Our automation group needs a self-driving inspection robot with a camera on a mast. It will patrol our assembly lines and photograph gauges and cabinets, which people now do on foot every shift. We'll build 20 a year and look after them ourselves. When running gear fails, a fitter should have the robot back on the line in 30 minutes with hand tools, from as few kinds of spare as possible. It has to pass a 650 mm gap, turn on the spot inside an 850 mm circle, and creep sideways along a machine with the camera still facing it.

With the camera down it goes under conveyors at 1.25 m. The camera then needs at least 400 mm of lift, with the lens reaching 1.35 m. Allow 0.5 kg of camera, a 50 N push on the head and 100 N resting on the deck. If a hand gets under the head on its way down, it may feel 75 N at most. Floors are dry indoor concrete with cable covers up to 10 mm high and ramps of 1 in 12. I want 1 m/s, and under 75 kg all up. Plan on 220 W average draw and 3.5 hours between charges. The charging docks exist already: a 48 V system charged to 54.6 V at 15 A, contacts centred 180 mm above the floor, plus a pilot contact with 24 V. People walk around it, so anyone must be able to stop it.

Aim for €30,000 a robot in parts and shop time. A jobbing machine shop makes the parts, and there's €5,000 in total for tooling. Two fitters do the assembly, so don't count on special rigs.

---

**What the floor and the gap ask for**

At the 75 kg limit each of four wheels carries 75 × 9.81 / 4 = 184 N. A 1 in 12 ramp takes 61 N of thrust, plus about 15 N of rolling drag. A 10 mm cable cover is harder. A wheel of 77 mm radius needs 184 × √(77² − 67²) / 67 = 104 N to climb it from rest. For the knock at speed I take about five times that, 500 N at axle height.

**Moving sideways without losing the picture**

Two driven wheels with castors are cheapest, but to shift sideways the robot must turn away from the machine. A castor of 25 mm radius would also need 245 N at the cable cover. Mecanum wheels move sideways on small rollers. At 12 mm radius a roller needs 184 × √(12² − 2²) / 2 = 1.1 kN, so it stops at the cover.

I use four driven and steered wheels on a 406 mm square. The forks make the robot 556 mm wide, or 560 mm with the tyres pointing along an axis. The corners sweep a 728 mm circle at most. All four corners are one module with wheel, steering, springs and lidar, so one spare fits anywhere. Two lidars at opposite corners could see all round; four cost more but keep the modules alike.

**The wheel**

The tyre is 154 × 48 mm. A 100 mm wheel would need 138 N at the cover and leave no room for the motor, whose magnet seat alone is 104 mm. Climbing alone, one wheel needs 184 N × 38 mm = 7.0 N m, and the outer-rotor hub motor peaks at 8. Rated at 3 N m, four give 4 × 3 / 0.077 = 156 N against the ramp's 76 N. At 150 rpm the robot does 1.2 m/s.

Each wheel has a 5 N m spring-applied brake; together they hold 260 N against 61 N on the ramp. A latching release lets a dead robot be pushed. The steel axle is held in both fork legs, and its flats take the motor's torque.

**Steering without an end stop**

A cable loop would limit steering and force the wheels to unwind, so the cables cross a slip ring. Motor phases, Hall sensors, encoder and brake need far more than its six circuits. The wheel's drive board therefore sits in the fork, and only supply rails and bus cross.

Turning on the spot scrubs the tyre. With friction 0.9 and a contact patch of 20 mm radius, that is 184 × 0.9 × 0.0133 = 2.2 N m. A 0.25 N m frameless motor through a hollow 50:1 strain-wave set gives 12.5 N m before losses, and I rate it at 8. A side-mounted geared motor would widen the column, and the hollow set lets the cable tube run up the middle. One crossed-roller ring, 60 × 90 × 13, carries weight and overturning moment.

**Keeping four wheels down**

One wheel on a 10 mm cover twists the four contact points by 2.5 mm each, and each module can droop 5 mm. Two 8.2 N/mm springs, fitted 6 mm short, carry 98 N a module. Upward travel is 15 mm, then urethane stops give 3 mm more.

The steering cartridge slides on two 10 mm C45 rods in lined bushes; hardening them isn't in the model yet. At full droop the 500 N knock bends a rod to about 190 MPa, and C45 yields at 340 MPa or more. A high kerb at full speed would overload the rods. Whether any route has one must be asked of the buyer; if so, the rods must be thicker.

**A frame of flat plates**

A welded frame would need machining after it had warped. Instead an 8 mm frame plate and a 6 mm tie plate hold four milled shoulder blocks between them. A knock on a wheel becomes push in one plate and pull in the other. Each module meets its shoulder with four M8 bolts on 60 × 60 mm, two dowels and a blind-mating plug. The battery hangs below, and electronics stand on the plate and on a shelf above it.

**Getting the lens up and under**

A fixed pole with its lens at 1.35 m cannot pass the conveyor. One tube sliding in another gives 450 mm of lift. The outer tube is 92 × 68 × 3 mm and the inner 70 × 44 × 3 mm. They stay as extruded; acetal glide screws are set to each tube, which costs fitting time but avoids machined tubes.

Fully raised, the two rows of glides are 169 mm apart and the lens is 498 mm above the upper row. The 50 N push puts 25 N m into the inner tube, under 3 MPa. Glide play of 0.1 mm a side lets the lens move about 0.7 mm either way.

A 12 × 4 screw, belt-driven 2:1, lifts with 150 N. Pulling down rigidly, it could crush a hand. So the nut pushes the slider up but pulls it down only through a 30 N magnet. A hand meets 30 + 19 N of mast + 5 N of extra camera = 54 N. If the nut then ran on alone, the head would drop when the hand lets go, so a sensor must stop the nut as soon as the slider parts from it.

The head's coax is coiled inside the inner tube, with a guard tube between it and the screw.

**Making twenty a year**

- **Covers:** there are eighteen kinds of nylon part, and one injection mould could take the whole tooling budget. They are printed in PA12, mostly with 2.4 to 3 mm walls and parted so that they slide or pull off.
- **Tyre:** this has its own mould, simple enough to part through the axis.
- **Load-carrying parts:** 6061 milled from block or turned, with pocket corners rounded for the cutter. Axles and shafts are alloy steel.
- **Plates and brackets:** laser-cut aluminium, bent where needed, with threads tapped straight into the sheet.
- **Drum skin:** two rolled halves of 2 mm sheet. The deck is routed ABS and the windows are laser-cut acrylic.
- **Drive boards:** one design serves all nine motors, so there is one spare.

Motors, reducers, bearings, brakes, slip rings, sensors, computer, converters and battery are bought.

**Power, stopping and cables**

The pack is 48 V, 20 Ah. Using 80 % of it, 960 × 0.8 / 220 = 3.5 h. The charge pads stay dead until the dock's pilot contact closes a relay. One stop button is on the deck and one at the rear. Through a safety controller they drop the drive contactor and cut the rail that feeds brakes and gate drivers. Module cables pass through the arms, and none hangs outside.

**Building it and opening it again**

Modules are finished on the bench, shoulder blocks included. The frame plate gets its electrics, then the mast, then the modules from below, then tie plate and shelf. Frame, mast and modules are cabled while the frame is open. The drum is lowered over the mast as one unit; battery, lower panels and deck close the robot. Whether two fitters manage all this without special rigs is to be tried on the first robot.

To swap a module, the fitter props up the body, pulls the lower panels and reaches the four M8 bolts with a key. To reach the electronics, deck, deck spacers, mast jaws and rear panel come off and the drum lifts away.

**Check against the brief**

- 650 mm gap: met in width, 560 mm at worst. That leaves 45 mm a side, and whether the safety scanners' fields let the robot through is to be checked.
- 850 mm turning circle: met, 728 mm.
- Sideways travel: met by steering all four wheels.
- 1.25 m conveyor: met, 1,094 mm.
- Lift and lens height: met, 450 mm and 1,507 mm.
- 0.5 kg camera: met for weight, 24 N with the mast against 150 N of lift, but missed for room. The head itself has room only for the 29 × 29 mm camera chosen. A 0.5 kg camera needs a larger printed head, whose extra weight adds to the force on a hand. Its size, mounting and cooling have to be worked out once that camera is known.
- 50 N on the head: met. Raised, it tips with 75 N m; 60 kg on a 203 mm half-track resists with 119 N m. The springs give 5 to 6 mm a side, so the robot leans about 1.5°, or 40 mm at the lens.
- 100 N on the deck: not shown yet. The 6 mm ABS between posts 198 mm apart sees about 5 MPa on average, but more beside the mast's cut-out and the stop button's hole. The stress there has to be worked out and compared with what ABS bears for long without creeping too far.
- 75 N on a hand: missed. The push is 54 N by calculation, but with no sensor to stop the nut, the head can fall up to 450 mm when the hand lets go, with 24 N × 0.45 m = 11 J. The sensor's place, a lead that follows the mast's travel and the nut's stopping distance have to be worked out. Magnet, and the drop left after it parts, to be tested.
- 10 mm covers, 1 in 12 ramps, 1 m/s: met by calculation. The forks clear the floor by 32 mm.
- Under 75 kg: estimated at 60 kg, to be weighed. The springs suit 40 kg of body, which with about 7 kg a module would make 68 kg.
- 3.5 h at 220 W: only just reached by calculation with a new pack, and no reserve beyond the unused 20 % for its ageing or for what the safety scanners draw. A larger pack has to be worked out to cover both, then tested with them running.
- Dock: met for the contacts at 180 mm, 54.6 V, 15 A and the pilot. Pads and charge fuse are rated for 20 A, because a steady charging current should load them to 80 % at most: 15 / 0.8 = 19 A. Parts for 15 A would always run at their limit.
- Anyone can stop it: two buttons. Stopping by itself for people is missed. The lidars are for navigation and have no safety rating, so work among people needs its own risk assessment. Safety-rated laser scanners must watch every direction of travel and stop the drives through the safety controller; their range follows from the stopping distance, and they cost money, room and power. That distance, the scanners' places and fields, and their inputs on the safety controller have to be worked out.
- 30-minute repair: to be tested.
- €30,000 and €5,000 tooling: not costed. Bought parts, shop time and the tyre's mould must be priced before release. Identical modules and one drive board keep the robot's price down, printed covers the tooling's.

Other weak spots: the steering encoder's 0.5 mm gap is set by hand, the lidar's dowel spacing must be checked on the unit bought, and the coiled coax needs a life test.

I haven't drawn the scanners, the mast sensor, the larger pack or the larger head into the model below. I won't release it without the first three. The head stays open as well: I need the buyer's word on whether robots may go out with only the 29 × 29 mm camera, and that answer isn't in yet.

design.py (build123d, millimetres) builds the pieces and their assembly, and ends with product, the parts list, where each made piece names the folder of its shop programs. Its other words: bodies: what moves as one, the first standing still; joins: how the copies of a body hold; joints: a tree, each at 0 in the pose drawn; stops: copies that meet at the end of a range; couples: gears, screws, belts and cables; rolls: how it runs on the floor; springs: their two ends; cables: drawn only; order: each copy with the way it comes from, and how far; show: about six seconds of the product at work; along: threaded on before the wire is fixed; yearly: how many are made in a year; spec: the ratings, loads, sizes and flows of such a product; drives: what moves each axis; tools: tool points with their payload. Part 1 of 5:

FILE: design.py
"""Inspection robot: four steered and sprung wheel modules, a drum body and a telescopic camera mast."""

from functools import cache
from math import asin, cos, degrees, hypot, radians, sin, sqrt, tan
from typing import NamedTuple

from build123d import *


# ---- Sizes: the outside. Names in _Z are heights above the floor.
HALF_TRACK = 203
COLUMN_S = HALF_TRACK * sqrt(2)  # from the centre along a diagonal
CORNERS = {"front left": 225, "front right": 315, "rear right": 45, "rear left": 135}
WHEEL_R, TYRE_W, TYRE_SIDE_R, TYRE_CROWN_R = 77, 48, 63, 42
GROOVES, GROOVE_W, GROOVE_DEPTH, SIPES, SIPE_ARC, SIPE_DEPTH = (-11, -4, 4, 11), 1.6, 1.2, 60, 1, 0.6
FORK_R, FORK_W, FORK_GAP, FORK_Z, FORK_BEVEL_Z, FORK_TOP_Z, FORK_TOP_R, FORK_BLEND = 75, 90, 78, 163, 197, 206, 70, 4
SLEEVE_R, SLEEVE_Z, SLEEVE_TOP_Z, SLEEVE_BEVEL, SLEEVE_SEAM = 67.5, 213, 420, 6, -16
ARM_W, ARM_Z, ARM_TOP_Z, ARM_CORNER, ARM_BLEND = 128, 233.5, 316.5, 12, 10
LIDAR_D, LIDAR_WINDOW_Z, LIDAR_CAP_Z, LIDAR_TOP_Z = 92, 431, 496, 505
SHELL_R, SHELL_KNEE_Z, SHELL_FOOT_R, SHELL_Z = 174, 140, 147, 80
PAD_S, PAD_W, PAD_Z, PAD_BLEND, PAD_SCREW_S, PAD_SCREW_ZS = 182, 136, 229.5, 6, 170, (257, 297)
NOSE_W, NOSE_Y, NOSE_Z, NOSE_LEAN, NOSE_L, NOSE_TOP_Z = 96, -170, 78, 21, 160, 236
DOOR_W, DOOR_L, DOOR_AT, DOOR_T, LOCK_AT = 75, 122, 90, 2, 119  # measured up the nose
DRUM_R, DRUM_T, DRUM_Z, DRUM_FOOT_R, DRUM_KNEE_Z, BAND_Z, DECK_Z = 213, 2, 317, 199, 333, 601, 612
DECK_T, DECK_BEVEL, BAND_T = 6, 4, 3
PANEL_T, PANEL_W, PANEL_Z, PANEL_KNEE_Z, PANEL_TOP_Z = 2.5, 171, 349, 558, 578
WEDGE_W, WEDGE_Z, WEDGE_TOP_Z = 160, 400, 506
WINDOW_W, WINDOW_H, WINDOW_Y, WINDOW_Z, WINDOW_LEAN, GLASS_T = 142, 45, -240, 478, 12, 2
STRIPES_W, STRIPES_H, STRIPES_Z, STRIPE_W, STRIPE_PITCH, STRIPE_RUN = 155, 23, 380, 10, 22.5, 16
VENT_W, VENT_Z, VENT_TOP_Z, LOUVRES, LOUVRE_W, LOUVRE_H, LOUVRE_PITCH, LOUVRE_Z = 116, 352, 509, 18, 102, 3.6, 7, 370
HOOD_W, HOOD_PLATE_W, HOOD_Z, HOOD_TOP_Z, HOOD_CHEEK_Z = 110, 115, 527, 593, 544
ROOF_R, ROOF_Z, ROOF_L, ROOF_SLOPE, ROOF_T = 217, 592, 50, 50, 1.5
DEPTH_CAMERA, CAMERA_R, CAMERA_Z, CAMERA_TILT, CAMERA_PITCH = (90, 25, 25), 231, 546, 45, 45
DEPTH_LENSES, DEPTH_LENS_D = (-32, -11, 18, 32), 9
MAST_W, MAST_D, MAST_CORNER, MAST_Y, MAST_TOP_Z, MAST_LENS_Z = 92, 68, 8, -111, 1020, 962
HEAD_W, HEAD_H, HEAD_CORNER, HEAD_Y, HEAD_Z, HEAD_LEAN, HEAD_SLOPE, HEAD_EYE = 96, 73, 16, -144.5, 1057.5, 7, 15, 9
SKIN, WALL, SEAM = 2.5, 3, 0.6  # walls of small and large covers, and the gap between covers

# ---- Wheel, measured along the axle from the tyre's middle; the brake is on the plus side
RIM_D, RIM_LIP_D, MAGNET_D, MAGNET_W, HUB_BOLT_R = 120, 124, 104, 24, 56
AXLE_D, AXLE_END_D, AXLE_BORE, AXLE_FLATS, STATOR_SEAT_D, STATOR_AT = 17, 12, 6, 14, 20, -6
HUB_BEARING, HUB_BEARING_AT, HUB_SEAL, WAVE_WASHER_T = (17, 35, 10), 21, (17, 26, 4), 0.6
HUB_BOSS_D, HUB_NECK_D, BRAKE_HUB_D, BRAKE_FLATS, BRAKE_AT, BRAKE_HUB_AT, BRAKE_HUB_END = 43, 32, 28, 24, 34, 36, 40
KEY, KEY_AT, KEY_DEPTH = (14, 5, 5), 5, 3
WIRE_SLOT_AT, WIRE_SLOT, WIRE_MOUTH_D = -13, (12, 5), 8
RELEASE_R, RELEASE_W, RELEASE_T, RELEASE_ANGLE, PADDLE = 92, 10, 3, 48, (14, 22)

# ---- Fork. A leg's origin is on the axle in its inner face, Y up and Z outward
LEG_W, LEG_T, LEG_TOP_Z, LEG_STEP, LEG_SCREW_Z, LEG_SCREW_X = 84, 20, 184, 6, 175, 24
LEG_POCKET_D, LEG_BOSS_AT, LEG_FLOOR_AT, LEG_SLOT_AT, LEG_SKIN = 78, 11, 14, 16.5, 3
BOARD_SEAT_AT, SPOKES, SPOKE_W, SPOKE_HUB_D = 3, (30, 150, 270), 10, 36
CROWN_Z, CROWN_L, CROWN_CORE, CROWN_EAR_T, CROWN_R, CROWN_WIRE_D = FORK_Z + SKIN, 116, 72, 8, 70, 12
V_RING_Z, V_RING_SEAT_D = 187, 78
FORK_SPIGOT_D, FORK_SPIGOT_H, FORK_BOLT_R, FORK_BOLT_SEAT, COVER_SCREW = 40, 5, 26, -16, (51, 41)
GUTTER_R, GUTTER_T, GUTTER_LIP, DRAIN, DRAIN_D = 42, 2, 1.2, (66, 8), 5
BOARD_D, BOARD_HOLE, BOARD_T, BOARD_BOLT_R, BOSS_R, BOARD_WIRE, BOARD_WIRE_D = 76, 22, 1.6, 34, 4, (-24.5, 0), 6
MOTOR_SENSOR_AT = (15, 0)
DRIVE_SOCKETS = {"supply": (0, 29), "link": (26.5, -9), "motor": (-16.5, 23), "brake": (15, 27), "encoder": (-14, -27), "sensors": (14, -27)}
CONTACT_H, MICRO_FIT_H, JST_H = 6, 17.5, 8  # above the board: the contacts in a vertical socket, and the tops of the plugs in it

# ---- Steering, measured up from the underside of the crossed-roller ring
STEER_Z = 195
ROLLER_RING, OUTPUT_D, OUTPUT_H, HAT_PILOT_D, HAT_BOLT_R = (60, 90, 13), 70, 21, 58, 32
SPLINE_D, SPLINE_AT, SPLINE_TOP, SPLINE_BOLT_R, RATIO = 60, 46, 54, 27, 50
RELIEF_D, RELIEF_H = 47, 1.5  # the case stands so far clear of the flexspline's rim, which works out to 44.9 across
FLANGE_D, FLANGE_H, NECK_D, BARREL_D, CARTRIDGE_H = 124, 20, 82, 72, 133
GEAR_BEARING, LOW_BEARING_AT, ROTOR_BEARING, TOP_BEARING_AT = (20, 47, 14), 58, (20, 32, 7), 121
WAVE_D, WAVE_WAY_D, WAVE_SEAT_D, ROTOR_BORE = 42.6, 43.5, 19, 15
STATOR_D, STACK_AT, STACK_L, ROTOR_SEAT_D = 60, 79, 26, 22
CAP_T, CAP_BOSS_H, CAP_SPIGOT_H, CAP_BOLT_R, CAP_EAR_R, CAP_SEAT = 8, 3, 4, 33, 11, 4
STEER_BOARD_AT = CARTRIDGE_H + CAP_T + CAP_BOSS_H
MOTOR_RING_AT, OUTPUT_RING_AT, TUBE_D, TUBE_SEAT_D, TUBE_BORE = 148.5, 159, 14, 12, 10
TUBE_BEARING, TUBE_BEARING_AT, TUBE_FLAT, TUBE_FLAT_AT = (12, 18, 4), 167.5, 0.5, 162
ENCODER_D, ENCODER_T, ENCODER_H, ENCODER_SCREW_AT, MOTOR_HUB_D, OUTPUT_HUB_D, DOG = 32, 3, 8, 5.5, 27, 20, 3
BRIDGE_AT, BRIDGE_T, SLIP_RING_D, SLIP_RING_H, SLIP_BOLT_R, HEX_KEY_WAY = 165, 10, 30, 24, 18.5, (4, 1.5)
TUBE_FLOAT = 1  # the cable tube's shoulder stands so far under its bearing, and its end under the slip ring's rotor
TUBE_SHOULDER_AT, TUBE_TOP = TUBE_BEARING_AT - TUBE_FLOAT, BRIDGE_AT + BRIDGE_T - TUBE_FLOAT
BRIGHT_D, BRIGHT_BORE, BRIGHT_FLOOR, BRIGHT_H, BRIGHT_BOLT_R, BRIGHT_SCREWS = 129, 84, 7, 23, 50, 12
NIP = 0.1  # both seats are so much shorter than the roller ring, so that the screws clamp it

# ---- Suspension and column housing; X points away from the body
# At full bump the stop washers take over. They give 3 more, half their height, before the bright ring
# meets the housing, and then 5 are still left between slip ring and lidar
BUMP, DROOP, STOP_D, STOP_T, REBOUND_T = 15, 5, 16, 6, 9
GUIDE_R, ROD_D, ROD_SEAT, BUSH = 52, 10, 10, (10.02, 12, 15)
SPRING_D, SPRING_WIRE, SPRING_COILS, SPRING_FREE, SPRING_FITTED, SPRING_SEAT = 15, 2, 9, 54, 48, 2
HOUSING_Z, HOUSING_H, HOUSING_R, HOUSING_WALL, HOUSING_DECK = 236, 78, 63.5, 5.5, 14
ARM_L, ARM_CORE_W, ARM_END_WALL, MODULE_PITCH, MODULE_DOWEL = 111, 84, 23, 60, 15
DSUB_FLANGE, DSUB_PITCH, DSUB_HOLE, DSUB_ROOM, DSUB_GAP, DSUB_BACK = (53, 12.5), 47, (41, 12), (58, 18), 8, 12  # D-sub, shell size 3
SEAT_POST_R, SEAT_POST_L, SEAT_T, SEAT_R, LIDAR_BOLT_R, LIDAR_PLUG_X = 52, 95, 8, 60, 36, -34
SEAT_Z = HOUSING_Z + HOUSING_H + SEAT_POST_L
LIDAR_Z = SEAT_Z + SEAT_T
LIDAR_PIN_HOLE, LIDAR_PIN_SLOT, LIDAR_PIN_DEPTH = 4.05, 5.5, 6

# ---- Frame
PLATE_Z, PLATE_T, PLATE_R, WIRE_WAY_S, WIRE_WAY_D, GROMMET_T = 320, 8, 190, 112, 34, 2
FLOOR_Z = PLATE_Z + PLATE_T
SHOULDER_W, SHOULDER_T, SHOULDER_WEB, SHOULDER_RIB, SHOULDER_H = 100, 44, 12, 12, PLATE_Z - HOUSING_Z
TIE_T, TIE_R, TIE_W, TIE_HOLE_S, TIE_HOLE_D, TIE_CENTRE_D = 6, 169, 104, 112, 56, 90
TIE_Z = HOUSING_Z - TIE_T
POST_XY, POST_AF, POST_L, SHEET_T, BRACKET_T = 99, 14, 131, 4, 2
SHELF_Z = FLOOR_Z + POST_L
TOP_RING_Z = SHELF_Z + SHEET_T + POST_L
SHELF_W, SLOT_X, SHELF_SLOT, TOP_RING_R, DRUM_SCREW_R = 296, 75, (188, 30), 205, 193
SKIRT_SCREW_R, SKIRT_SCREW_ANGLE, SKIRT_TAB_D = 183, 15, 12
MAST_WAY, STEADY_XS, STEADY_D, STEADY_BOLT_PITCH, STEADY_PLAY = (104, 88), (30, 68), 88, (120, 60), 0.3
BATTERY, BATTERY_Z, BATTERY_BOLTS, BATTERY_PLUG_Z, PLUG_GRIP_Y, CHARGE_SOCKET = (170, 240, 115), 102, (130, 80), 150, -180, (-50, 195)
TRAY_W, TRAY_D, TRAY_T, TRAY_FLANGE, TRAY_BOLTS = 176, 120, 3, 26, (208, 100)
FAN_X, FAN_Z, FAN_T, FAN_PITCH, FAN_BRACKET_W, FAN_FOOT, DUCT_WALL, GUARD_PITCH = 156, 475, 25, 71.5, 88, 28, 2, 9
NOTCH_W, NOTCH_Z, NOTCH_TOP_Z, BEHIND_Y = 88, 364, 494, 196
HOOD_HOLE_W, HOOD_HOLE_Z, HOOD_HOLE_TOP_Z = 72, 541, 586
CAMERA_TAB_W, CAMERA_WEB_W, CAMERA_WEB_R, CAMERA_FLANGE = 60, 30, 188, 22
POWER_BOARD, POWER_BOARD_AT, MAST_BOARD_AT, BOARD_SPACER = (110, 100), (0, 58), (56, -31), 8
POWER_SOCKETS = {"battery": (-30, 42), "contactor": (48, 14), "precharge": (30, 20), "front left": (-48, -26), "front right": (48, -26),
                 "rear right": (48, -7), "rear left": (-48, -7), "mast": (28, -43), "bus": (6, -43), "resistor": (-38, -43),
                 "24 V": (-6, 43), "12 V": (14, 43), "5 V": (34, 43)}
STOP_Y, REAR_FACE_Y, REAR_STOP_Z, MAIN_SWITCH_Z, CONTACT_Z, ANTENNA_PITCH = -40, 219, 455, 395, 180, 200

# ---- Mast, measured from the middle of the outer tube
STROKE, MAST_WALL, INNER_W, INNER_D, INNER_WALL, INNER_CORNER, INNER_Y = 450, 3, 70, 44, 3, 4, 4
FOOT_H, FOOT_FLANGE, FOOT_BOLTS, FOOT_SCREW_H, SCREW_BEARING = 30, 4, (70, 40), 20, (8, 22, 7)
SCREW_XY, LEAD, SCREW_D, SCREW_TOP_Z, GUARD_D, GUARD_WALL, GUARD_SEAT = (-13, INNER_Y), 4, 12, 865, 25, 1.5, 20
GUARD_ROOM = 2  # between the guard's top and the head, which seats on the inner tube: both tubes are only sawn
COIL_XY, COIL_R, COIL_PITCH, COIL_TURNS, COAX_D = (17.5, INNER_Y), 12, 3.5, 28, 2.8
COIL_ROD_D, COIL_ROD_BORE, COIL_ROD_TOP_Z, COIL_ROD_SEAT = 16, 14, 880, 20
GLIDE_D, GLIDE_L, GLIDE_ROOM, GLIDE_PLAY = 8, 4, 0.7, 0.1
CARRIER_Z, CARRIER_T, NUT_D, NUT_L, NUT_FLANGE, NUT_BOLT_R = 370, 10, 18, 22, 5, 13
SLIDER_Z, SLIDER_H, SLIDER_PLUG, CHANNEL = CARRIER_Z + CARRIER_T, 20, 25, (40, 9)
CATCH_XY, CATCH_MAGNET, CATCH_KEEPER = (2.5, 21), (13, 4.5), (13, 2)
INNER_Z, INNER_TOP_Z, GUIDE_Z, GUIDE_H, GUIDE_SCREW_PITCH, WIPER_T = SLIDER_Z + SLIDER_H, 1032, 982, 35, 72, 3
BELT_PITCH, PULLEY_TEETH, BELT_CENTRES, BELT_W, BELT_Z = 3, (20, 40), 74.4, 9, 303
MOTOR_XY = (SCREW_XY[0], MAST_Y + INNER_Y + BELT_CENTRES)

# ---- Fasteners: coarse pitch, clearance hole, and the heads of ISO 4762, 7380 and 10642
PITCH = {3: 0.5, 4: 0.7, 5: 0.8, 6: 1, 8: 1.25}
CLEAR = {3: 3.4, 4: 4.5, 5: 5.5, 6: 6.6, 8: 9}
CAP_HEAD = {3: (5.5, 2.5), 4: (7, 3), 5: (8.5, 4), 6: (10, 5), 8: (13, 6)}
BUTTON_HEAD = {3: (5.7, 1.65, 2), 4: (7.6, 2.2, 2.5), 5: (9.5, 2.75, 3), 6: (10.5, 3.3, 4)}
SUNK_HEAD = 2.24
EDGE, TIGHT = 0.4, 0.02  # milled lead-in chamfers, and the interference of a pressed outer ring (N7); an inner ring has half (k5)
DEBURR = 0.3  # cut edges that a hand meets are broken by hand, on pieces too large for the tumbler
PILOT = 2.3  # for 2.9 tapping screws in nylon and in aluminium sheet
BASE = (Align.CENTER, Align.CENTER, Align.MIN)
UP, DOWN = (0, 0, 1), (0, 0, -1)


# ---- Patterns, sections and holes

def polar(radius, *angles):
    return [(radius * cos(radians(a)), radius * sin(radians(a))) for a in angles]


def circle_of(count, radius, start=0):
    return polar(radius, *(start + 360 * k / count for k in range(count)))


def corners_of(width, depth, centre=(0, 0)):
    return [(centre[0] + i * width / 2, centre[1] + j * depth / 2) for i, j in ((-1, -1), (1, -1), (1, 1), (-1, 1))]


def above(z, points):
    return [Pos(x, y, z) for x, y in points]


def below(z, points):
    return [Pos(x, y, z) * Rot(180, 0, 0) for x, y in points]


def facing(way, points):
    return [Location(Plane(point, z_dir=way)) for point in points]


def within(frames, places):
    return [frame * place for frame in frames for place in places]


def leaning(y, z, lean):
    """A frame on a front face that leans back by so many degrees: X across, Y up the face, Z out of it."""
    return Pos(0, y, z) * Rot(90 - lean, 0, 0)


def steps(start, *lands, bore=False, edge=0.5):
    """A turned line (radius, z) from lands (diameter, end); every free corner has a lead-in chamfer."""
    line, way = [], -1 if bore else 1
    for k, (d, end) in enumerate(lands):
        for z, inward, other in ((start, 1, k - 1), (end, -1, k + 1)):
            rise = way * (d - lands[other][0]) / 2 if 0 <= other < len(lands) else 2 * edge
            lead = min(edge, rise / 2, (end - start) / 3)
            line += [(d / 2 - way * lead, z), (d / 2, z + inward * lead)][::inward] if lead >= 0.2 else [(d / 2, z)]
        start = end
    return line


def outline(points, plane=Plane.XY):
    with BuildSketch(plane) as sketch:
        with BuildLine():
            Polyline(*points, close=True)
        make_face()
    return sketch.sketch


def half_section(outside, inside=None):
    inside = inside or [(0, outside[0][1]), (0, outside[-1][1])]
    return outline([*outside, *reversed(inside)], Plane.XZ)


def bent_strip(points, thickness, plane):
    """The edge of a sheet whose middle runs through points; the inside radius is one thickness."""
    ways = [(Vector(b) - Vector(a)).normalized() for a, b in zip(points, points[1:])]
    sides, radii = {1: [], -1: []}, []
    for point, a, b in zip(points, ways[:1] + ways, ways + ways[-1:]):
        mitre = Vector(-a.Y - b.Y, a.X + b.X) / (1 + a.dot(b))
        for side, line in sides.items():
            line.append(Vector(point) + mitre * side * thickness / 2)
            if abs(turn := a.cross(b).Z) > 0.01:
                radii.append((line[-1], thickness * (1 if turn * side > 0 else 2)))
    with BuildSketch(plane) as sketch:
        add(outline(sides[1] + sides[-1][::-1]))
        for corner, radius in radii:
            fillet(sketch.vertices().sort_by_distance(corner)[0], radius)
    return sketch.sketch


class Bore(NamedTuple):
    """Holes of one kind. Each place is a mouth, its Z out of the metal; depth counts the full diameter or thread."""
    places: list
    d: float
    depth: float
    through: bool = False
    pitch: float = 0
    reamed: bool = False
    flat: bool = False
    sink: float = 0

    @property
    def drill_d(self):
        return round(self.d - (self.pitch or 0.2 * self.reamed), 1) if self.pitch or self.reamed else self.d

    @property
    def drill_depth(self):
        return self.depth + (0 if self.through else 3 * self.pitch + self.reamed)


def tapped(places, d, depth, through=False, pitch=0):
    return Bore(places, d, depth, through, pitch or PITCH[d])


def clearance(places, d, depth, sunk=False):
    return Bore(places, CLEAR[d], depth, True, sink=SUNK_HEAD * d * sunk)


def reamed(places, d, depth, through=False):
    return Bore(places, d, depth, through, reamed=True, sink=d + 0.6)


def counterbore(places, d, depth):
    return Bore(places, d, depth, flat=True)


def drill(*bores):
    """Takes the holes out of the piece that is being built."""
    for bore in bores:
        r, core = bore.d / 2, bore.drill_d / 2
        line = [(bore.sink / 2, 0), (r, r - bore.sink / 2)] if bore.sink else [(r, 0)]
        line.append((r, -bore.depth))
        if bore.through or bore.flat:
            line.append((0, -bore.depth))
        else:
            line += [(core, -bore.depth), (core, -bore.drill_depth)] * (core < r)
            line.append((0, -bore.drill_depth - core / tan(radians(59))))
        tool = Solid.revolve(Face(Wire.make_polygon([(x, 0, z) for x, z in [(0, 0), *line]])), 360, Axis.Z)
        with Locations(*bore.places):
            add(tool, mode=Mode.SUBTRACT)


def disc(d, start, end, mode=Mode.ADD):
    with Locations((0, 0, start)):
        Cylinder(d / 2, end - start, align=BASE, mode=mode)


def block(x, y, z, mode=Mode.ADD):
    """A box between two bounds in each direction."""
    with Locations(tuple(sum(bounds) / 2 for bounds in (x, y, z))):
        Box(*(abs(b - a) for a, b in (x, y, z)), mode=mode)


def across(width):
    return -width / 2, width / 2


# ---- Frames and hole patterns that several pieces share
HERE = [Location()]
MODULES = [Rot(0, 0, angle) * Pos(COLUMN_S, 0, 0) for angle in CORNERS.values()]
FACES = [Rot(0, 0, angle) for angle in (0, 90, 180, 270)]  # front, right, rear, left
FLIP = Rot(0, 180, 0)
WHEEL = Location(Plane((0, 0, WHEEL_R), x_dir=(-1, 0, 0), z_dir=(0, 1, 0)))
BRAKE_LEG, BOARD_LEG = WHEEL * Pos(0, 0, FORK_GAP / 2), WHEEL * FLIP * Pos(0, 0, FORK_GAP / 2)
SHOULDER = Location(Plane((-ARM_L, 0, HOUSING_Z), x_dir=(0, -1, 0), z_dir=(-1, 0, 0)))
MAST = Pos(0, MAST_Y, 0)
NOSE = leaning(NOSE_Y, NOSE_Z, -NOSE_LEAN)
WINDOW = leaning(WINDOW_Y, WINDOW_Z, WINDOW_LEAN)
ROOF = leaning(-ROOF_R, ROOF_Z, 90 - ROOF_SLOPE) * Pos(0, -ROOF_L / 2, -ROOF_T)
CAMERA = leaning(-CAMERA_R, CAMERA_Z, -CAMERA_TILT) * Pos(0, 0, -DEPTH_CAMERA[2] / 2)
HEAD_FACE = leaning(HEAD_Y - MAST_Y, HEAD_Z - MAST_TOP_Z, HEAD_LEAN)

HUB_BOLTS = circle_of(6, HUB_BOLT_R)
BOARD_BOLTS = polar(BOARD_BOLT_R, *SPOKES)
FORK_BOLTS, FORK_DOWEL = circle_of(6, FORK_BOLT_R), polar(FORK_BOLT_R - 1, 30)
HAT_BOLTS = circle_of(6, HAT_BOLT_R, 30)
SPLINE_BOLTS = circle_of(6, SPLINE_BOLT_R)
CAP_BOLTS = circle_of(4, CAP_BOLT_R, 0)
BRIGHT_BOLTS = circle_of(BRIGHT_SCREWS, BRIGHT_BOLT_R, 180 / BRIGHT_SCREWS)
SLIP_BOLTS = polar(SLIP_BOLT_R, *SPOKES)
RODS, SPRINGS, DAMPER = polar(GUIDE_R, 90, 270), polar(GUIDE_R, 70, 250), polar(GUIDE_R, 0)
SEAT_POSTS = polar(SEAT_POST_R, 30, 150, 210, 330)
SLEEVE_BOLTS = polar(SEAT_POST_R, 70, 290)
LIDAR_BOLTS, LIDAR_DOWELS = circle_of(4, LIDAR_BOLT_R, 45), polar(LIDAR_BOLT_R, 90, 270)
LEG_BOLTS = [(x, LEG_SCREW_Z - WHEEL_R) for x in across(2 * LEG_SCREW_X)]
COVER_BOLTS = corners_of(2 * COVER_SCREW[0], 2 * COVER_SCREW[1])
ARM_COVER_BOLTS = [(13 - ARM_L, y) for y in across(24)]
MODULE_BOLTS = corners_of(MODULE_PITCH, MODULE_PITCH, (0, HOUSING_H / 2))
MODULE_DOWELS = [(side * MODULE_PITCH / 2, HOUSING_H / 2 + side * MODULE_DOWEL) for side in (-1, 1)]
DSUB, DSUB_BOLTS = Pos(0, HOUSING_H / 2), [(x, HOUSING_H / 2) for x in across(DSUB_PITCH)]
RIB_XS, RIB_ENDS = across(SHOULDER_W - SHOULDER_RIB), (SHOULDER_RIB / 2, SHOULDER_T - SHOULDER_RIB / 2)
SHOULDER_BOLTS = facing((0, 1, 0), [(x, SHOULDER_H, z) for x in RIB_XS for z in RIB_ENDS])
SHOULDER_DOWELS = facing((0, 1, 0), [(x, SHOULDER_H, SHOULDER_T / 2) for x in RIB_XS])
TIE_BOLTS = facing((0, -1, 0), [(x, 0, z) for x in RIB_XS for z in (SHOULDER_T / 2, RIB_ENDS[1])])
PAD_BOLTS = [place for side in (-1, 1) for place in facing(
    (side, 0, 0), [(side * SHOULDER_W / 2, z - HOUSING_Z, COLUMN_S - ARM_L - PAD_SCREW_S) for z in PAD_SCREW_ZS])]
POSTS = corners_of(2 * POST_XY, 2 * POST_XY)
DECK_FRONT_BOLTS = [(x, -150) for x in across(160)]
DRUM_BOLTS = circle_of(8, DRUM_SCREW_R, 22.5)
SKIRT_BOLTS = polar(SKIRT_SCREW_R, -90 - SKIRT_SCREW_ANGLE, -90 + SKIRT_SCREW_ANGLE)
STEADY_BOLTS = corners_of(*STEADY_BOLT_PITCH)
VENT_BOLTS = corners_of(102, 142, (0, 429))
FRONT_BOLTS = corners_of(106, 40, (0, 458))
HOOD_BOLTS = [(x, 536) for x in across(102)]
CAMERA_BOLTS = [(x, 0) for x in across(CAMERA_PITCH)]
CAMERA_FLANGE_BOLTS = [(x, CAMERA_FLANGE - CAMERA_WEB_R - 7) for x in across(16)]
FAN_FOOT_BOLTS = [(x, 10 - FAN_FOOT) for x in across(40)]
FANS = [Rot(0, 0, angle) * Pos(0, FAN_X, FLOOR_Z) for angle in (-90, 90)]
MOTOR_BOLTS = corners_of(32.5, 32.5)
POWER_BOLTS = corners_of(POWER_BOARD[0] - 10, POWER_BOARD[1] - 10)
NUT_BOLTS = [(SCREW_XY[0] + x, SCREW_XY[1] + y) for x, y in circle_of(4, NUT_BOLT_R, 45)]
BUFFERS = [(4, INNER_Y + y) for y in across(36)]
SWITCH_X, MAGNET = -8, (10, 3)

# Bought electrics: length, width, height, then the middle and the turn; each has an ear with a hole at both ends
LOW_UNITS = {"Contactor": ((42, 40, 50), (105, 15), 90), "Brake resistor": ((80, 30, 18), (-105, 0), -90),
             "Inertial unit": ((24, 28, 14), (-58, -28), 90), "Safety controller": ((90, 36, 40), (0, 152), 180),
             "Speaker": ((64, 26, 66), (0, -172), 0)}
HIGH_UNITS = {"Computer": ((110, 96, 52), (0, 10), 90), "Ethernet switch": ((90, 36, 26), (0, 126), 180),
              "Converter 24 V": ((48, 44, 28), (-122, -42), -90), "Converter 12 V": ((48, 44, 28), (-122, 42), -90),
              "Converter 5 V": ((48, 44, 28), (122, -42), 90), "Motion controller": ((48, 44, 22), (122, 42), 90),
              "Fuse block": ((50, 16, 20), (0, 92), 0)}
HUNG_UNITS = {"Charge relay": ((36, 28, 36), (0, 148), 0), "Charge fuse": ((56, 18, 24), (0, 112), 0)}  # under the frame plate
UNITS, UNIT_EAR, SOCKET_ROW = {**LOW_UNITS, **HIGH_UNITS, **HUNG_UNITS}, 3, 10


def unit_frame(name):
    _, (x, y), turn = UNITS[name]
    if name in HUNG_UNITS:
        return Pos(x, y, PLATE_Z) * Rot(0, 0, turn) * Rot(180, 0, 0)
    return Pos(x, y, FLOOR_Z if name in LOW_UNITS else SHELF_Z + SHEET_T) * Rot(0, 0, turn)


def unit_bolts(units):
    return [(x + dx, y + dy) for (length, _, _), (x, y), turn in units.values() for dx, dy in polar(length / 2 + 6, turn, turn + 180)]


def plan_of(places):
    return [(place.position.X, place.position.Y) for place in places]


# ---- Wheel
TYRE_LAND = TYRE_W / 2
BEARING_END = HUB_BEARING_AT + HUB_BEARING[2]
HUB_SHELL = (steps(-TYRE_LAND, (RIM_D - 0.1, TYRE_LAND), (RIM_LIP_D, TYRE_LAND + 2), (HUB_BOSS_D, BRAKE_AT - 1),
                   (HUB_NECK_D, BRAKE_HUB_AT), (BRAKE_HUB_D, BRAKE_HUB_END)),
             steps(-TYRE_LAND, (MAGNET_D, MAGNET_W / 2), (MAGNET_D - 4, HUB_BEARING_AT), (HUB_BEARING[1] - TIGHT, BEARING_END),
                   (HUB_SEAL[1] + 3, BEARING_END + 0.5), (HUB_SEAL[1], BEARING_END + 4.5), (AXLE_D + 1, BRAKE_HUB_END), bore=True))
HUB_SHELL_HOLES = [tapped(below(-TYRE_LAND, HUB_BOLTS), 3, 8)]
COVER_T, RING_AT, COVER_END = 4, -34.5, -37.5
O_RING_AT, O_RING_GROOVE = -20.5, (101.6, 2.1)
HUB_COVER = (steps(COVER_END, (HUB_NECK_D, RING_AT), (HUB_BOSS_D, -TYRE_LAND - COVER_T), (RIM_LIP_D, -TYRE_LAND), (MAGNET_D - 0.12, -17)),
             steps(COVER_END, (AXLE_D + 1, -BEARING_END - 4.5), (HUB_SEAL[1], -BEARING_END - 0.5), (HUB_SEAL[1] + 3, -BEARING_END),
                   (HUB_BEARING[1] - TIGHT, -HUB_BEARING_AT - 1), (MAGNET_D - 8, -17), bore=True))
HUB_COVER_HOLES = [clearance(below(-TYRE_LAND - COVER_T, HUB_BOLTS), 3, COVER_T)]
AXLE_SHOULDER, AXLE_END, AXLE_THREAD = FORK_GAP / 2 + LEG_SLOT_AT, FORK_GAP / 2 + LEG_T + 7, 8.5
# The outer rings turn under the load and are pressed; the inner rings slide on the axle (g6), one against a wave washer
AXLE_COLLAR_AT, JOURNAL_D = WAVE_WASHER_T - HUB_BEARING_AT, AXLE_D - 0.02
AXLE = steps(-AXLE_END, (AXLE_END_D, -AXLE_SHOULDER), (JOURNAL_D, AXLE_COLLAR_AT), (STATOR_SEAT_D + 2, STATOR_AT),
             (STATOR_SEAT_D - 0.04, HUB_BEARING_AT), (JOURNAL_D, AXLE_SHOULDER), (AXLE_END_D, AXLE_END), edge=0.7)
AXLE_WIRE_WAY = Bore(below(-AXLE_END, [(0, 0)]), AXLE_BORE, AXLE_END + STATOR_AT - 1, sink=WIRE_MOUTH_D)
AXLE_FLAT_AT = AXLE_SHOULDER - 4


def tread_r(z):
    return WHEEL_R - TYRE_CROWN_R + sqrt(TYRE_CROWN_R ** 2 - z ** 2)


def make_tyre():
    shoulder = 14
    with BuildPart() as tyre:
        with BuildSketch(Plane.XZ):
            with BuildLine():
                crown = ThreePointArc((tread_r(shoulder), -shoulder), (WHEEL_R, 0), (tread_r(shoulder), shoulder))
                TangentArc(crown @ 1, (TYRE_SIDE_R, TYRE_LAND), tangent=crown % 1)
                TangentArc(crown @ 0, (TYRE_SIDE_R, -TYRE_LAND), tangent=-(crown % 0))
                Polyline((TYRE_SIDE_R, TYRE_LAND), (RIM_D / 2, TYRE_LAND), (RIM_D / 2, -TYRE_LAND), (TYRE_SIDE_R, -TYRE_LAND))
            make_face()
            with Locations(*[(tread_r(z) - GROOVE_DEPTH + 2, z) for z in GROOVES]):
                Rectangle(4, GROOVE_W, mode=Mode.SUBTRACT)
        revolve(axis=Axis.Z)
        with BuildPart(mode=Mode.PRIVATE) as sipe:
            with BuildSketch(Plane.XZ.rotated((0, 0, SIPE_ARC))):
                with Locations((WHEEL_R - TYRE_CROWN_R, 0)):
                    Circle(TYRE_CROWN_R + 1)
                    Circle(TYRE_CROWN_R - SIPE_DEPTH, mode=Mode.SUBTRACT)
                with Locations((WHEEL_R, 0)):
                    Rectangle(TYRE_W, 2 * shoulder + 6, mode=Mode.INTERSECT)
            revolve(axis=Axis.Z, revolution_arc=SIPE_ARC)
        with PolarLocations(0, SIPES):
            add(sipe.part, mode=Mode.SUBTRACT)
    return tyre.part


def make_hub_shell():
    with BuildPart() as shell:
        revolve(half_section(*HUB_SHELL), Axis.Z)
        for side in (-1, 1):  # the flats turn the brake disc
            block((side * BRAKE_FLATS / 2, side * BRAKE_HUB_D), across(BRAKE_HUB_D), (BRAKE_HUB_AT, BRAKE_HUB_END), Mode.SUBTRACT)
        drill(*HUB_SHELL_HOLES)
    return shell.part


def make_hub_cover():
    root, width = O_RING_GROOVE
    with BuildPart() as cover:
        revolve(half_section(*HUB_COVER), Axis.Z)
        revolve(outline(corners_of(4, width, (root / 2 + 2, O_RING_AT)), Plane.XZ), Axis.Z, mode=Mode.SUBTRACT)
        drill(*HUB_COVER_HOLES)
    return cover.part


def make_axle():
    """The motor's leads enter by a slot beside the stator and leave by the open end, so that the hub cover slides over unbroken journals."""
    with BuildPart() as axle:
        revolve(half_section(AXLE), Axis.Z)
        drill(AXLE_WIRE_WAY)
        for side, end in corners_of(2, 2):  # the flats take the motor's torque into the legs
            block((side * AXLE_FLATS / 2, side * AXLE_D), across(AXLE_D), (end * AXLE_FLAT_AT, end * AXLE_END), Mode.SUBTRACT)
        with BuildSketch(Plane.ZX):
            with Locations((WIRE_SLOT_AT, 0)):
                SlotOverall(*WIRE_SLOT)
        extrude(amount=AXLE_D, mode=Mode.SUBTRACT)
        with BuildSketch(Plane.ZX.offset(STATOR_SEAT_D / 2 - KEY_DEPTH)):  # DIN 6885 keyway
            with Locations((KEY_AT, 0)):
                SlotOverall(*KEY[:2])
        extrude(amount=KEY[2], mode=Mode.SUBTRACT)
    return axle.part


# ---- Fork
LEG_H, LEG_LEDGE = LEG_TOP_Z - WHEEL_R, CROWN_Z - WHEEL_R
LEG_HOLES = [reamed(above(LEG_T, [(0, 0)]), AXLE_END_D + 0.05, LEG_T - LEG_SLOT_AT, True), clearance(above(LEG_T, LEG_BOLTS), 6, LEG_T - LEG_STEP)]
BRAKE_HOLES, BOARD_HOLES = clearance(above(LEG_T, BOARD_BOLTS), 3, LEG_T - LEG_BOSS_AT), tapped(below(BOARD_SEAT_AT, BOARD_BOLTS), 3, 10)


def leg_outline(width, height, plane=Plane.XY):
    with BuildSketch(plane) as sketch:
        Circle(width / 2)
        Rectangle(width, height, align=(Align.CENTER, Align.MIN))
    return sketch.sketch


def leg_well():
    """The floor of the pocket, between three bosses that seat the brake or the board."""
    with BuildSketch() as sketch:
        Circle(LEG_POCKET_D / 2)
        with PolarLocations(BOARD_BOLT_R + 3, len(SPOKES), SPOKES[0]):
            SlotCenterToCenter(6, 2 * BOSS_R, mode=Mode.SUBTRACT)
        fillet([v for v in sketch.vertices() if hypot(v.X, v.Y) > LEG_POCKET_D / 2 - 0.1 and abs(v.Y) > 1], 3.5)
    return sketch.sketch


def leg_flat_seat():
    with BuildSketch() as sketch:
        RectangleRounded(AXLE_FLATS + 0.05, 24, 3.5)
    return sketch.sketch


def leg_wire_way():
    """The lightening pocket under the cover, open to the crown above and to the wheel's pocket below."""
    with BuildSketch() as sketch:
        with Locations((0, 64)):
            RectangleRounded(LEG_W - 16, 38, 6)
        with Locations((0, LEG_H - 4)):
            RectangleRounded(16, 75, 6, align=(Align.CENTER, Align.MAX))
        fillet([v for v in sketch.vertices() if abs(abs(v.X) - 8) < 0.1 and 40 < v.Y < 90], 3)
    return sketch.sketch


def leg_windows():
    """Three windows between spokes, through which the board's plugs stand."""
    with BuildSketch() as sketch:
        Circle(LEG_POCKET_D / 2)
        Circle(SPOKE_HUB_D / 2, mode=Mode.SUBTRACT)
        with PolarLocations(LEG_POCKET_D / 4, len(SPOKES), SPOKES[0]):
            Rectangle(LEG_POCKET_D / 2, SPOKE_W, mode=Mode.SUBTRACT)
        fillet([v for v in sketch.vertices() if abs(v.Y) > 1], 3.5)
    return sketch.sketch


def cut_leg(boss_at):
    """What both legs have; the bosses end where the brake or the board is seated."""
    extrude(leg_outline(LEG_W, LEG_H), LEG_T)
    block(across(LEG_W), (LEG_LEDGE, LEG_H), (0, LEG_STEP), Mode.SUBTRACT)
    disc(LEG_POCKET_D, 0, boss_at, Mode.SUBTRACT)
    extrude(leg_well(), LEG_FLOOR_AT, mode=Mode.SUBTRACT)
    extrude(leg_flat_seat(), LEG_SLOT_AT, mode=Mode.SUBTRACT)
    extrude(Pos(0, 0, LEG_SKIN) * leg_wire_way(), LEG_T, mode=Mode.SUBTRACT)
    drill(*LEG_HOLES)


def make_fork_leg():
    """The leg that holds the brake."""
    with BuildPart() as leg:
        cut_leg(LEG_BOSS_AT)
        drill(BRAKE_HOLES)
    return leg.part


def make_board_leg():
    """The board's parts face outward: its plugs are put in last, and reached again under the fork cover."""
    with BuildPart() as leg:
        cut_leg(BOARD_SEAT_AT)
        extrude(leg_windows(), LEG_T, dir=UP, mode=Mode.SUBTRACT)
        drill(BOARD_HOLES)
    return leg.part


CROWN_W, CROWN_LOW, CROWN_TOP = FORK_GAP + 2 * LEG_STEP, CROWN_Z - STEER_Z, LEG_TOP_Z - STEER_Z
CROWN_WELL, CROWN_SEAT_AT, V_RING_AT = (24, CROWN_LOW + 3), -FORK_SPIGOT_H - 0.5, V_RING_Z - STEER_Z
CROWN_HOLES = [counterbore(below(CROWN_LOW, FORK_BOLTS), 10, FORK_BOLT_SEAT - CROWN_LOW),
               clearance(above(0, FORK_BOLTS), 5, -FORK_BOLT_SEAT),
               tapped(above(CROWN_LOW + CROWN_EAR_T, COVER_BOLTS), 3, CROWN_EAR_T, True), reamed(above(0, FORK_DOWEL), 4.02, 6)]
CROWN_SIDE_HOLES = [bore for side in (-1, 1) for bore in (
    tapped(facing((0, side, 0), [(x, side * CROWN_W / 2, LEG_SCREW_Z - STEER_Z) for x, _ in LEG_BOLTS]), 6, 13),
    Bore(facing((0, side, 0), [(0, side * CROWN_W / 2, LEG_SCREW_Z - STEER_Z)]), CROWN_WIRE_D, CROWN_W / 2 - 8, True))]


def crown_outline():
    with BuildSketch() as sketch:
        Rectangle(CROWN_L, CROWN_W)
        Circle(CROWN_R, mode=Mode.INTERSECT)
    return sketch.sketch


def make_fork_crown():
    with BuildPart() as crown:
        extrude(Pos(0, 0, CROWN_LOW) * crown_outline(), CROWN_EAR_T)
        block(across(CROWN_CORE), across(CROWN_W), (CROWN_LOW, CROWN_TOP))
        with BuildSketch(Plane.XY.offset(CROWN_TOP)):  # the step that backs the V-ring
            Circle(V_RING_SEAT_D / 2)
            Rectangle(CROWN_CORE, CROWN_W, mode=Mode.INTERSECT)
        extrude(amount=V_RING_AT - CROWN_TOP)
        disc(OUTPUT_D, V_RING_AT, 0)
        disc(FORK_SPIGOT_D, CROWN_SEAT_AT, 0, Mode.SUBTRACT)
        chamfer(crown.edges().group_by(Axis.Z)[-1], EDGE)
        disc(*CROWN_WELL, 0, Mode.SUBTRACT)
        drill(*CROWN_HOLES, *CROWN_SIDE_HOLES)
    return crown.part


def make_fork_cover():
    """Half of the fork's skin, in the module's frame; it slides on from the side."""
    axle = Plane((0, FORK_GAP / 2, WHEEL_R), x_dir=(-1, 0, 0), z_dir=(0, 1, 0))
    inner = FORK_R - SKIN
    with BuildPart() as room:
        extrude(leg_outline(FORK_W - 2 * SKIN, FORK_TOP_Z, axle), FORK_R, both=True)
        block(across(2 * FORK_R), across(2 * FORK_R), (CROWN_Z, FORK_TOP_Z))
        revolve(half_section([(inner, 0), (inner, FORK_BEVEL_Z - 1), (FORK_TOP_R - 1.2, FORK_TOP_Z - 3), (FORK_TOP_R - 1.2, FORK_TOP_Z)]),
                Axis.Z, mode=Mode.INTERSECT)
    with BuildPart() as cover:
        extrude(leg_outline(FORK_W, FORK_Z - WHEEL_R, axle), FORK_R)
        disc(2 * FORK_R, 0, FORK_Z, Mode.INTERSECT)
        fillet([e for e in cover.edges() if (e @ 0.5).Z < FORK_Z - 1 and (e @ 0.5).Y > FORK_GAP / 2 + LEG_T / 2 + 1], FORK_BLEND)
        with BuildSketch(Plane.XZ) as crown:
            add(outline([(0, FORK_Z), (FORK_R, FORK_Z), (FORK_R, FORK_BEVEL_Z), (FORK_TOP_R, FORK_TOP_Z), (0, FORK_TOP_Z)]))
            fillet(crown.vertices().sort_by_distance((FORK_R, FORK_BEVEL_Z))[0], 2 * FORK_BLEND)
        revolve(axis=Axis.Z, revolution_arc=180)
        split(bisect_by=Plane.ZX.offset(SEAM / 4))
        add(room.part, mode=Mode.SUBTRACT)
        block(across(3), (FORK_GAP / 2 + LEG_T + 0.2, inner + 1), (WHEEL_R - 29, WHEEL_R - 13))  # a rib that bears on the leg
        # A gutter roofs crown and legs; what runs down the sleeve leaves through two pipes over the tyre
        floor, drains = LEG_TOP_Z + 0.3, [(side * DRAIN[0], DRAIN[1]) for side in (-1, 1)]
        with BuildPart(mode=Mode.PRIVATE) as gutter:
            disc(2 * inner + 2, floor, floor + GUTTER_T)
            disc(2 * (GUTTER_R + GUTTER_T), floor, floor + GUTTER_T + GUTTER_LIP)
            disc(2 * GUTTER_R, floor, FORK_TOP_Z, Mode.SUBTRACT)
            split(bisect_by=Plane.ZX.offset(SEAM / 4))
        add(gutter.part)
        with Locations(*above(CROWN_Z, drains)):
            Cylinder(DRAIN_D / 2 + 1.5, floor - CROWN_Z, align=BASE)
        drill(Bore(above(floor + GUTTER_T, drains), DRAIN_D, floor + GUTTER_T - FORK_Z, True))
        drill(clearance(below(FORK_Z, COVER_BOLTS[2:]), 3, SKIN))
    return cover.part


LID_H, LID_T = FORK_GAP / 2 + BOARD_SEAT_AT - BOARD_T - BRAKE_AT, 1.8


def make_board_lid():
    """Shields the back of the wheel's drive board from the tyre, and clamps it on three posts."""
    with BuildPart() as lid:
        disc(LEG_POCKET_D - 0.6, 0, LID_H)
        disc(LEG_POCKET_D - 3.4, LID_T, LID_H, Mode.SUBTRACT)
        disc(HUB_BOSS_D + 2, 0, LID_T, Mode.SUBTRACT)
        with Locations(*BOARD_BOLTS):
            Cylinder(BOSS_R - 0.4, LID_H, align=BASE)
        drill(clearance(below(0, BOARD_BOLTS), 3, LID_H, True))
    return lid.part


def make_drive_board():
    with BuildPart() as board:
        with BuildSketch():
            Circle(BOARD_D / 2)
            Circle(BOARD_HOLE / 2, mode=Mode.SUBTRACT)
            with Locations(*BOARD_BOLTS):
                Circle(1.6, mode=Mode.SUBTRACT)
            with Locations(BOARD_WIRE):
                Circle(BOARD_WIRE_D / 2, mode=Mode.SUBTRACT)
        extrude(amount=BOARD_T)
    return board.part


# ---- Steering
OUTPUT_SHAFT = (steps(-FORK_SPIGOT_H, (FORK_SPIGOT_D - 0.05, NIP), (ROLLER_RING[0], ROLLER_RING[2]), (OUTPUT_D, OUTPUT_H), (HAT_PILOT_D - 0.02, OUTPUT_H + 1.5)),
                steps(-FORK_SPIGOT_H, (TUBE_SEAT_D, FORK_SPIGOT_H), (42, OUTPUT_H + 1.5), bore=True, edge=0.3))
OUTPUT_SHAFT_HOLES = [tapped(below(NIP, FORK_BOLTS), 5, 11), tapped(above(OUTPUT_H, HAT_BOLTS), 3, OUTPUT_H - ROLLER_RING[2], True),
                      reamed(below(NIP, FORK_DOWEL), 4, 5)]
CABLE_TUBE = (steps(-FORK_SPIGOT_H, (TUBE_SEAT_D + 2 * TIGHT, FORK_SPIGOT_H), (TUBE_D, TUBE_SHOULDER_AT), (TUBE_BEARING[0] - 0.02, TUBE_TOP), edge=0.3),
              steps(-FORK_SPIGOT_H, (TUBE_BORE, TUBE_TOP), bore=True, edge=0))
LOW_BEARING_TOP = LOW_BEARING_AT + GEAR_BEARING[2]
ROTOR_SHAFT = (steps(SPLINE_AT, (WAVE_SEAT_D - 0.04, SPLINE_TOP), (GEAR_BEARING[0] + TIGHT / 2, LOW_BEARING_TOP), (ROTOR_SEAT_D + 1.5, STACK_AT),
                     (ROTOR_SEAT_D - 0.04, TOP_BEARING_AT), (ROTOR_BEARING[0], MOTOR_RING_AT), (WAVE_SEAT_D - 0.04, MOTOR_RING_AT + ENCODER_H), edge=0.4),
               steps(SPLINE_AT, (ROTOR_BORE, MOTOR_RING_AT + ENCODER_H), bore=True, edge=0))
# The wave generator passes the lower bearing's seat, so that it enters the flexspline last, from the motor's side
CARTRIDGE = (steps(NIP, (FLANGE_D - 0.15, FLANGE_H), (NECK_D, SPLINE_TOP + 2), (BARREL_D, CARTRIDGE_H)),
             steps(NIP, (ROLLER_RING[1], ROLLER_RING[2]), (80, FLANGE_H - 5), (75, SPLINE_TOP - 3), (SPLINE_D, SPLINE_TOP),
                   (RELIEF_D, SPLINE_TOP + RELIEF_H), (WAVE_WAY_D, LOW_BEARING_AT), (GEAR_BEARING[1] + 0.03, LOW_BEARING_TOP),
                   (STATOR_D - 3, STACK_AT), (STATOR_D, CARTRIDGE_H), bore=True))
ROD_AT, ROD_SCREW_AT = FLANGE_H - ROD_SEAT, FLANGE_H - ROD_SEAT - 4.5
ROD_L = CARTRIDGE_H + CAP_SEAT - ROD_AT
CARTRIDGE_LOW_HOLES = [counterbore(below(NIP, RODS), 9.5, ROD_SCREW_AT - NIP), clearance(below(ROD_SCREW_AT, RODS), 5, ROD_AT - ROD_SCREW_AT),
                       tapped(below(NIP, BRIGHT_BOLTS), 4, 10.5)]
CARTRIDGE_TOP_HOLES = [counterbore(above(FLANGE_H, RODS), ROD_D, ROD_SEAT), counterbore(above(FLANGE_H, SPRINGS), SPRING_D + 1, SPRING_SEAT),
                       tapped(above(CARTRIDGE_H, CAP_BOLTS), 3, 9.5)]
CARTRIDGE_DEEP_HOLES = [tapped(below(SPLINE_TOP, SPLINE_BOLTS), 3, 9.5), tapped(above(FLANGE_H, DAMPER), 3, 8)]
BRIGHT_RING = (steps(-BRIGHT_FLOOR, (BRIGHT_D, BRIGHT_H)), steps(-BRIGHT_FLOOR, (BRIGHT_BORE, 0), (FLANGE_D, BRIGHT_H), bore=True))

BRIGHT_RING_HOLES = [clearance(below(-BRIGHT_FLOOR, BRIGHT_BOLTS), 4, BRIGHT_FLOOR, True)]
GUIDE_ROD = steps(0, (ROD_D - 0.03, ROD_L))
GUIDE_ROD_HOLES = [tapped(below(0, [(0, 0)]) + above(ROD_L, [(0, 0)]), 5, 14)]


def make_turned(lines, *holes):
    with BuildPart() as piece:
        revolve(half_section(*lines), Axis.Z)
        drill(*holes)
    return piece.part


def make_output_shaft():
    return make_turned(OUTPUT_SHAFT, *OUTPUT_SHAFT_HOLES)


def make_cable_tube():
    """Pressed in at its foot, with its flat clocked to the fork's dowel; its top floats in the bridge's bearing.
    The encoder ring is set along the flat, against a feeler under the read head, once the bridge is screwed down."""
    with BuildPart() as tube:
        revolve(half_section(*CABLE_TUBE), Axis.Z)
        block(across(DOG), across(TUBE_D), (TUBE_TOP - DOG, TUBE_TOP), Mode.SUBTRACT)  # the slot turns the slip ring
        block((TUBE_D / 2 - TUBE_FLAT, TUBE_D), across(TUBE_D), (TUBE_FLAT_AT, TUBE_TOP), Mode.SUBTRACT)  # for the encoder ring's set screw
    return tube.part


def make_rotor_shaft():
    return make_turned(ROTOR_SHAFT)


def make_steering_cartridge():
    return make_turned(CARTRIDGE, *CARTRIDGE_LOW_HOLES, *CARTRIDGE_TOP_HOLES, *CARTRIDGE_DEEP_HOLES)


def make_bright_ring():
    """The presser flange of the split outer roller ring; it slides up into the sleeve as the wheel rises."""
    return make_turned(BRIGHT_RING, *BRIGHT_RING_HOLES)


def make_spring():
    """8.2 N/mm; two of them, 6 shorter than free, carry a quarter of the sprung mass."""
    with BuildPart() as spring:
        disc(SPRING_D, 0, SPRING_FITTED)
        disc(SPRING_D - 2 * SPRING_WIRE, 0, SPRING_FITTED, Mode.SUBTRACT)
    return spring.part


def make_guide_rod():
    return make_turned([GUIDE_ROD], *GUIDE_ROD_HOLES)


STEER_BOARD_TURN = 15
CAP_LOW, CAP_HUB_D, CAP_BORE, CAP_WIRE = TOP_BEARING_AT - CARTRIDGE_H, 40, 28, polar(-BOARD_WIRE[0], 180 + STEER_BOARD_TURN)
STEER_BOARD_BOLTS = polar(BOARD_BOLT_R, *(angle + STEER_BOARD_TURN for angle in SPOKES))
CAP_SPIGOT_D, CAP_BEARING_D, CAP_BOSS_D, CAP_ROD_SEATS = STATOR_D - 0.1, ROTOR_BEARING[1], 7, counterbore(below(0, RODS), ROD_D, CAP_SEAT)
CAP_BEARING_TOP, CAP_WIRE_D = CAP_LOW + ROTOR_BEARING[2] + WAVE_WASHER_T, 7
CAP_HOLES = [counterbore(above(CAP_T, CAP_BOLTS), 6.5, 3.5), clearance(above(CAP_T, CAP_BOLTS), 3, CAP_T),
             clearance(above(CAP_T, RODS), 5, CAP_T), tapped(above(CAP_T + CAP_BOSS_H, STEER_BOARD_BOLTS), 3, CAP_T + CAP_BOSS_H, True),
             Bore(above(CAP_T, CAP_WIRE), CAP_WIRE_D, CAP_T + CAP_SPIGOT_H, True)]


def cap_outline():
    with BuildSketch() as sketch:
        Circle(BOARD_D / 2 + 1)
        SlotCenterToCenter(2 * GUIDE_R, 2 * CAP_EAR_R - 1, rotation=90)
        fillet([v for v in sketch.vertices() if 30 < abs(v.Y) < 45], 9)
    return sketch.sketch


def make_motor_cap():
    """Carries the board and the upper rotor bearing, which floats against a wave washer, and ties the tops of the guide rods to the cartridge."""
    with BuildPart() as cap:
        extrude(cap_outline(), CAP_T)
        disc(CAP_SPIGOT_D, -CAP_SPIGOT_H, 0)
        disc(CAP_HUB_D, CAP_LOW, 0)
        disc(CAP_BEARING_D, CAP_LOW, CAP_BEARING_TOP, Mode.SUBTRACT)
        disc(CAP_BORE, CAP_LOW, CAP_T, Mode.SUBTRACT)
        chamfer(cap.edges().group_by(Axis.Z)[0], EDGE)
        with Locations(*above(CAP_T, STEER_BOARD_BOLTS)):
            Cylinder(CAP_BOSS_D / 2, CAP_BOSS_H, align=BASE)
        drill(CAP_ROD_SEATS, *CAP_HOLES)
    return cap.part


BRIDGE_LEG, BRIDGE_SEAT_D, BRIDGE_SEAT_TOP = BRIDGE_AT - STEER_BOARD_AT - BOARD_T, TUBE_BEARING[1] + 0.03, TUBE_BEARING_AT + TUBE_BEARING[2] - BRIDGE_AT


def make_slip_ring_bridge():
    """The cable tube's bearing centres it, and with it the read head and the slip ring."""
    with BuildPart() as bridge:
        with BuildSketch():
            Circle(SLIP_BOLT_R + 1.5)
            with PolarLocations(BOARD_BOLT_R / 2, len(SPOKES), SPOKES[0]):
                SlotCenterToCenter(BOARD_BOLT_R, SPOKE_W)
        extrude(amount=BRIDGE_T)
        revolve(half_section(steps(0, (OUTPUT_HUB_D + 2, BRIDGE_SEAT_TOP - TUBE_BEARING[2]), (BRIDGE_SEAT_D, BRIDGE_SEAT_TOP),
                                   (TUBE_BEARING[1] - 2, BRIDGE_T), edge=0)), Axis.Z, mode=Mode.SUBTRACT)
        with Locations(Rot(0, 0, -STEER_BOARD_TURN)):  # a key reaches the output encoder ring's set screw while the wheel is parked
            block((0, BOARD_BOLT_R), across(HEX_KEY_WAY[0]), (0, HEX_KEY_WAY[1]), Mode.SUBTRACT)
        with Locations(*above(-BRIDGE_LEG, BOARD_BOLTS)):
            Cylinder(BOSS_R - 0.4, BRIDGE_LEG, align=BASE)
        drill(clearance(above(BRIDGE_T, BOARD_BOLTS), 3, BRIDGE_T + BRIDGE_LEG), Bore(above(BRIDGE_T, SLIP_BOLTS), PILOT, BRIDGE_T, True))
    return bridge.part


# ---- Column: the housing's origin is on the steering axis in its underside
SPRING_Z = STEER_Z + FLANGE_H - SPRING_SEAT
HOUSING_POCKET, HOUSING_BORE = HOUSING_H - HOUSING_DECK, NECK_D + 2
HOUSING_LOW_HOLES = [reamed(below(0, RODS), BUSH[1], HOUSING_H, True),
                     counterbore(below(0, SPRINGS), SPRING_D + 1, SPRING_Z + SPRING_FITTED - HOUSING_Z), tapped(below(0, ARM_COVER_BOLTS), 3, 10)]
HOUSING_TOP_HOLES = [tapped(above(HOUSING_H, SEAT_POSTS), 5, 9), tapped(above(HOUSING_H, DAMPER), 10, HOUSING_DECK, True, pitch=1)]
HOUSING_END = Pos(0, 0, -HOUSING_Z) * SHOULDER
HOUSING_END_HOLES = [tapped(within([HOUSING_END], above(0, MODULE_BOLTS)), 8, 15), reamed(within([HOUSING_END], above(0, MODULE_DOWELS)), 6, 8),
                     tapped(within([HOUSING_END], above(-DSUB_GAP, DSUB_BOLTS)), 3, 7)]


def dsub_slot(size):
    with BuildSketch() as sketch:
        with Locations(DSUB):
            RectangleRounded(*size, 4.5)
    return sketch.sketch


def housing_outline():
    with BuildSketch() as sketch:
        Circle(HOUSING_R)
        Rectangle(ARM_L, ARM_CORE_W, align=(Align.MAX, Align.CENTER))
        fillet([v for v in sketch.vertices() if -ARM_L + 1 < v.X < -1], 15)
    return sketch.sketch


def housing_pocket():
    """Hollows column and arm from below, round two lands that hold the bushes and springs."""
    with BuildSketch() as sketch:
        Circle(HOUSING_R - HOUSING_WALL)
        with Locations((ARM_END_WALL - ARM_L, 0)):
            Rectangle(ARM_L - ARM_END_WALL, ARM_CORE_W - 14, align=(Align.MIN, Align.CENTER))
        for start in (53, 233):
            add(outline([(0, 0), *polar(2 * HOUSING_R, start, start + 53)]), mode=Mode.SUBTRACT)
        Circle(HOUSING_BORE / 2)
        fillet([v for v in sketch.vertices() if abs(v.Y) > 40 and hypot(v.X, v.Y) > 50 or v.X < -HOUSING_R], 8.5)
    return sketch.sketch


def housing_wire_way():
    with BuildSketch() as sketch:
        with Locations((-GUIDE_R - 2, 0)):
            SlotOverall(32, 16, rotation=90)
    return sketch.sketch


def make_column_housing():
    with BuildPart() as housing:
        extrude(housing_outline(), HOUSING_H)
        extrude(housing_pocket(), HOUSING_POCKET, mode=Mode.SUBTRACT)
        disc(HOUSING_BORE, 0, HOUSING_H, Mode.SUBTRACT)
        extrude(Pos(0, 0, HOUSING_POCKET) * housing_wire_way(), HOUSING_DECK, mode=Mode.SUBTRACT)
        extrude(HOUSING_END * dsub_slot(DSUB_ROOM), -DSUB_GAP, mode=Mode.SUBTRACT)
        extrude(HOUSING_END * dsub_slot(DSUB_HOLE), -ARM_END_WALL, mode=Mode.SUBTRACT)
        drill(*HOUSING_LOW_HOLES, *HOUSING_TOP_HOLES, *HOUSING_END_HOLES)
    return housing.part


LIDAR_SEAT_HOLES = [tapped(above(SEAT_T, SLEEVE_BOLTS), 3, SEAT_T, True), reamed(above(SEAT_T, LIDAR_DOWELS), 4, SEAT_T, True),
                    clearance(above(SEAT_T, LIDAR_BOLTS), 4, SEAT_T), clearance(above(SEAT_T, SEAT_POSTS), 5, SEAT_T, True)]


def lidar_seat_outline():
    with BuildSketch() as sketch:
        Circle(SEAT_R)
        Circle(19, mode=Mode.SUBTRACT)
        with Locations((LIDAR_PLUG_X - 4, 0)):
            SlotOverall(26, 18, mode=Mode.SUBTRACT)
    return sketch.sketch


def make_lidar_seat():
    with BuildPart() as seat:
        extrude(lidar_seat_outline(), SEAT_T)
        drill(*LIDAR_SEAT_HOLES)
    return seat.part
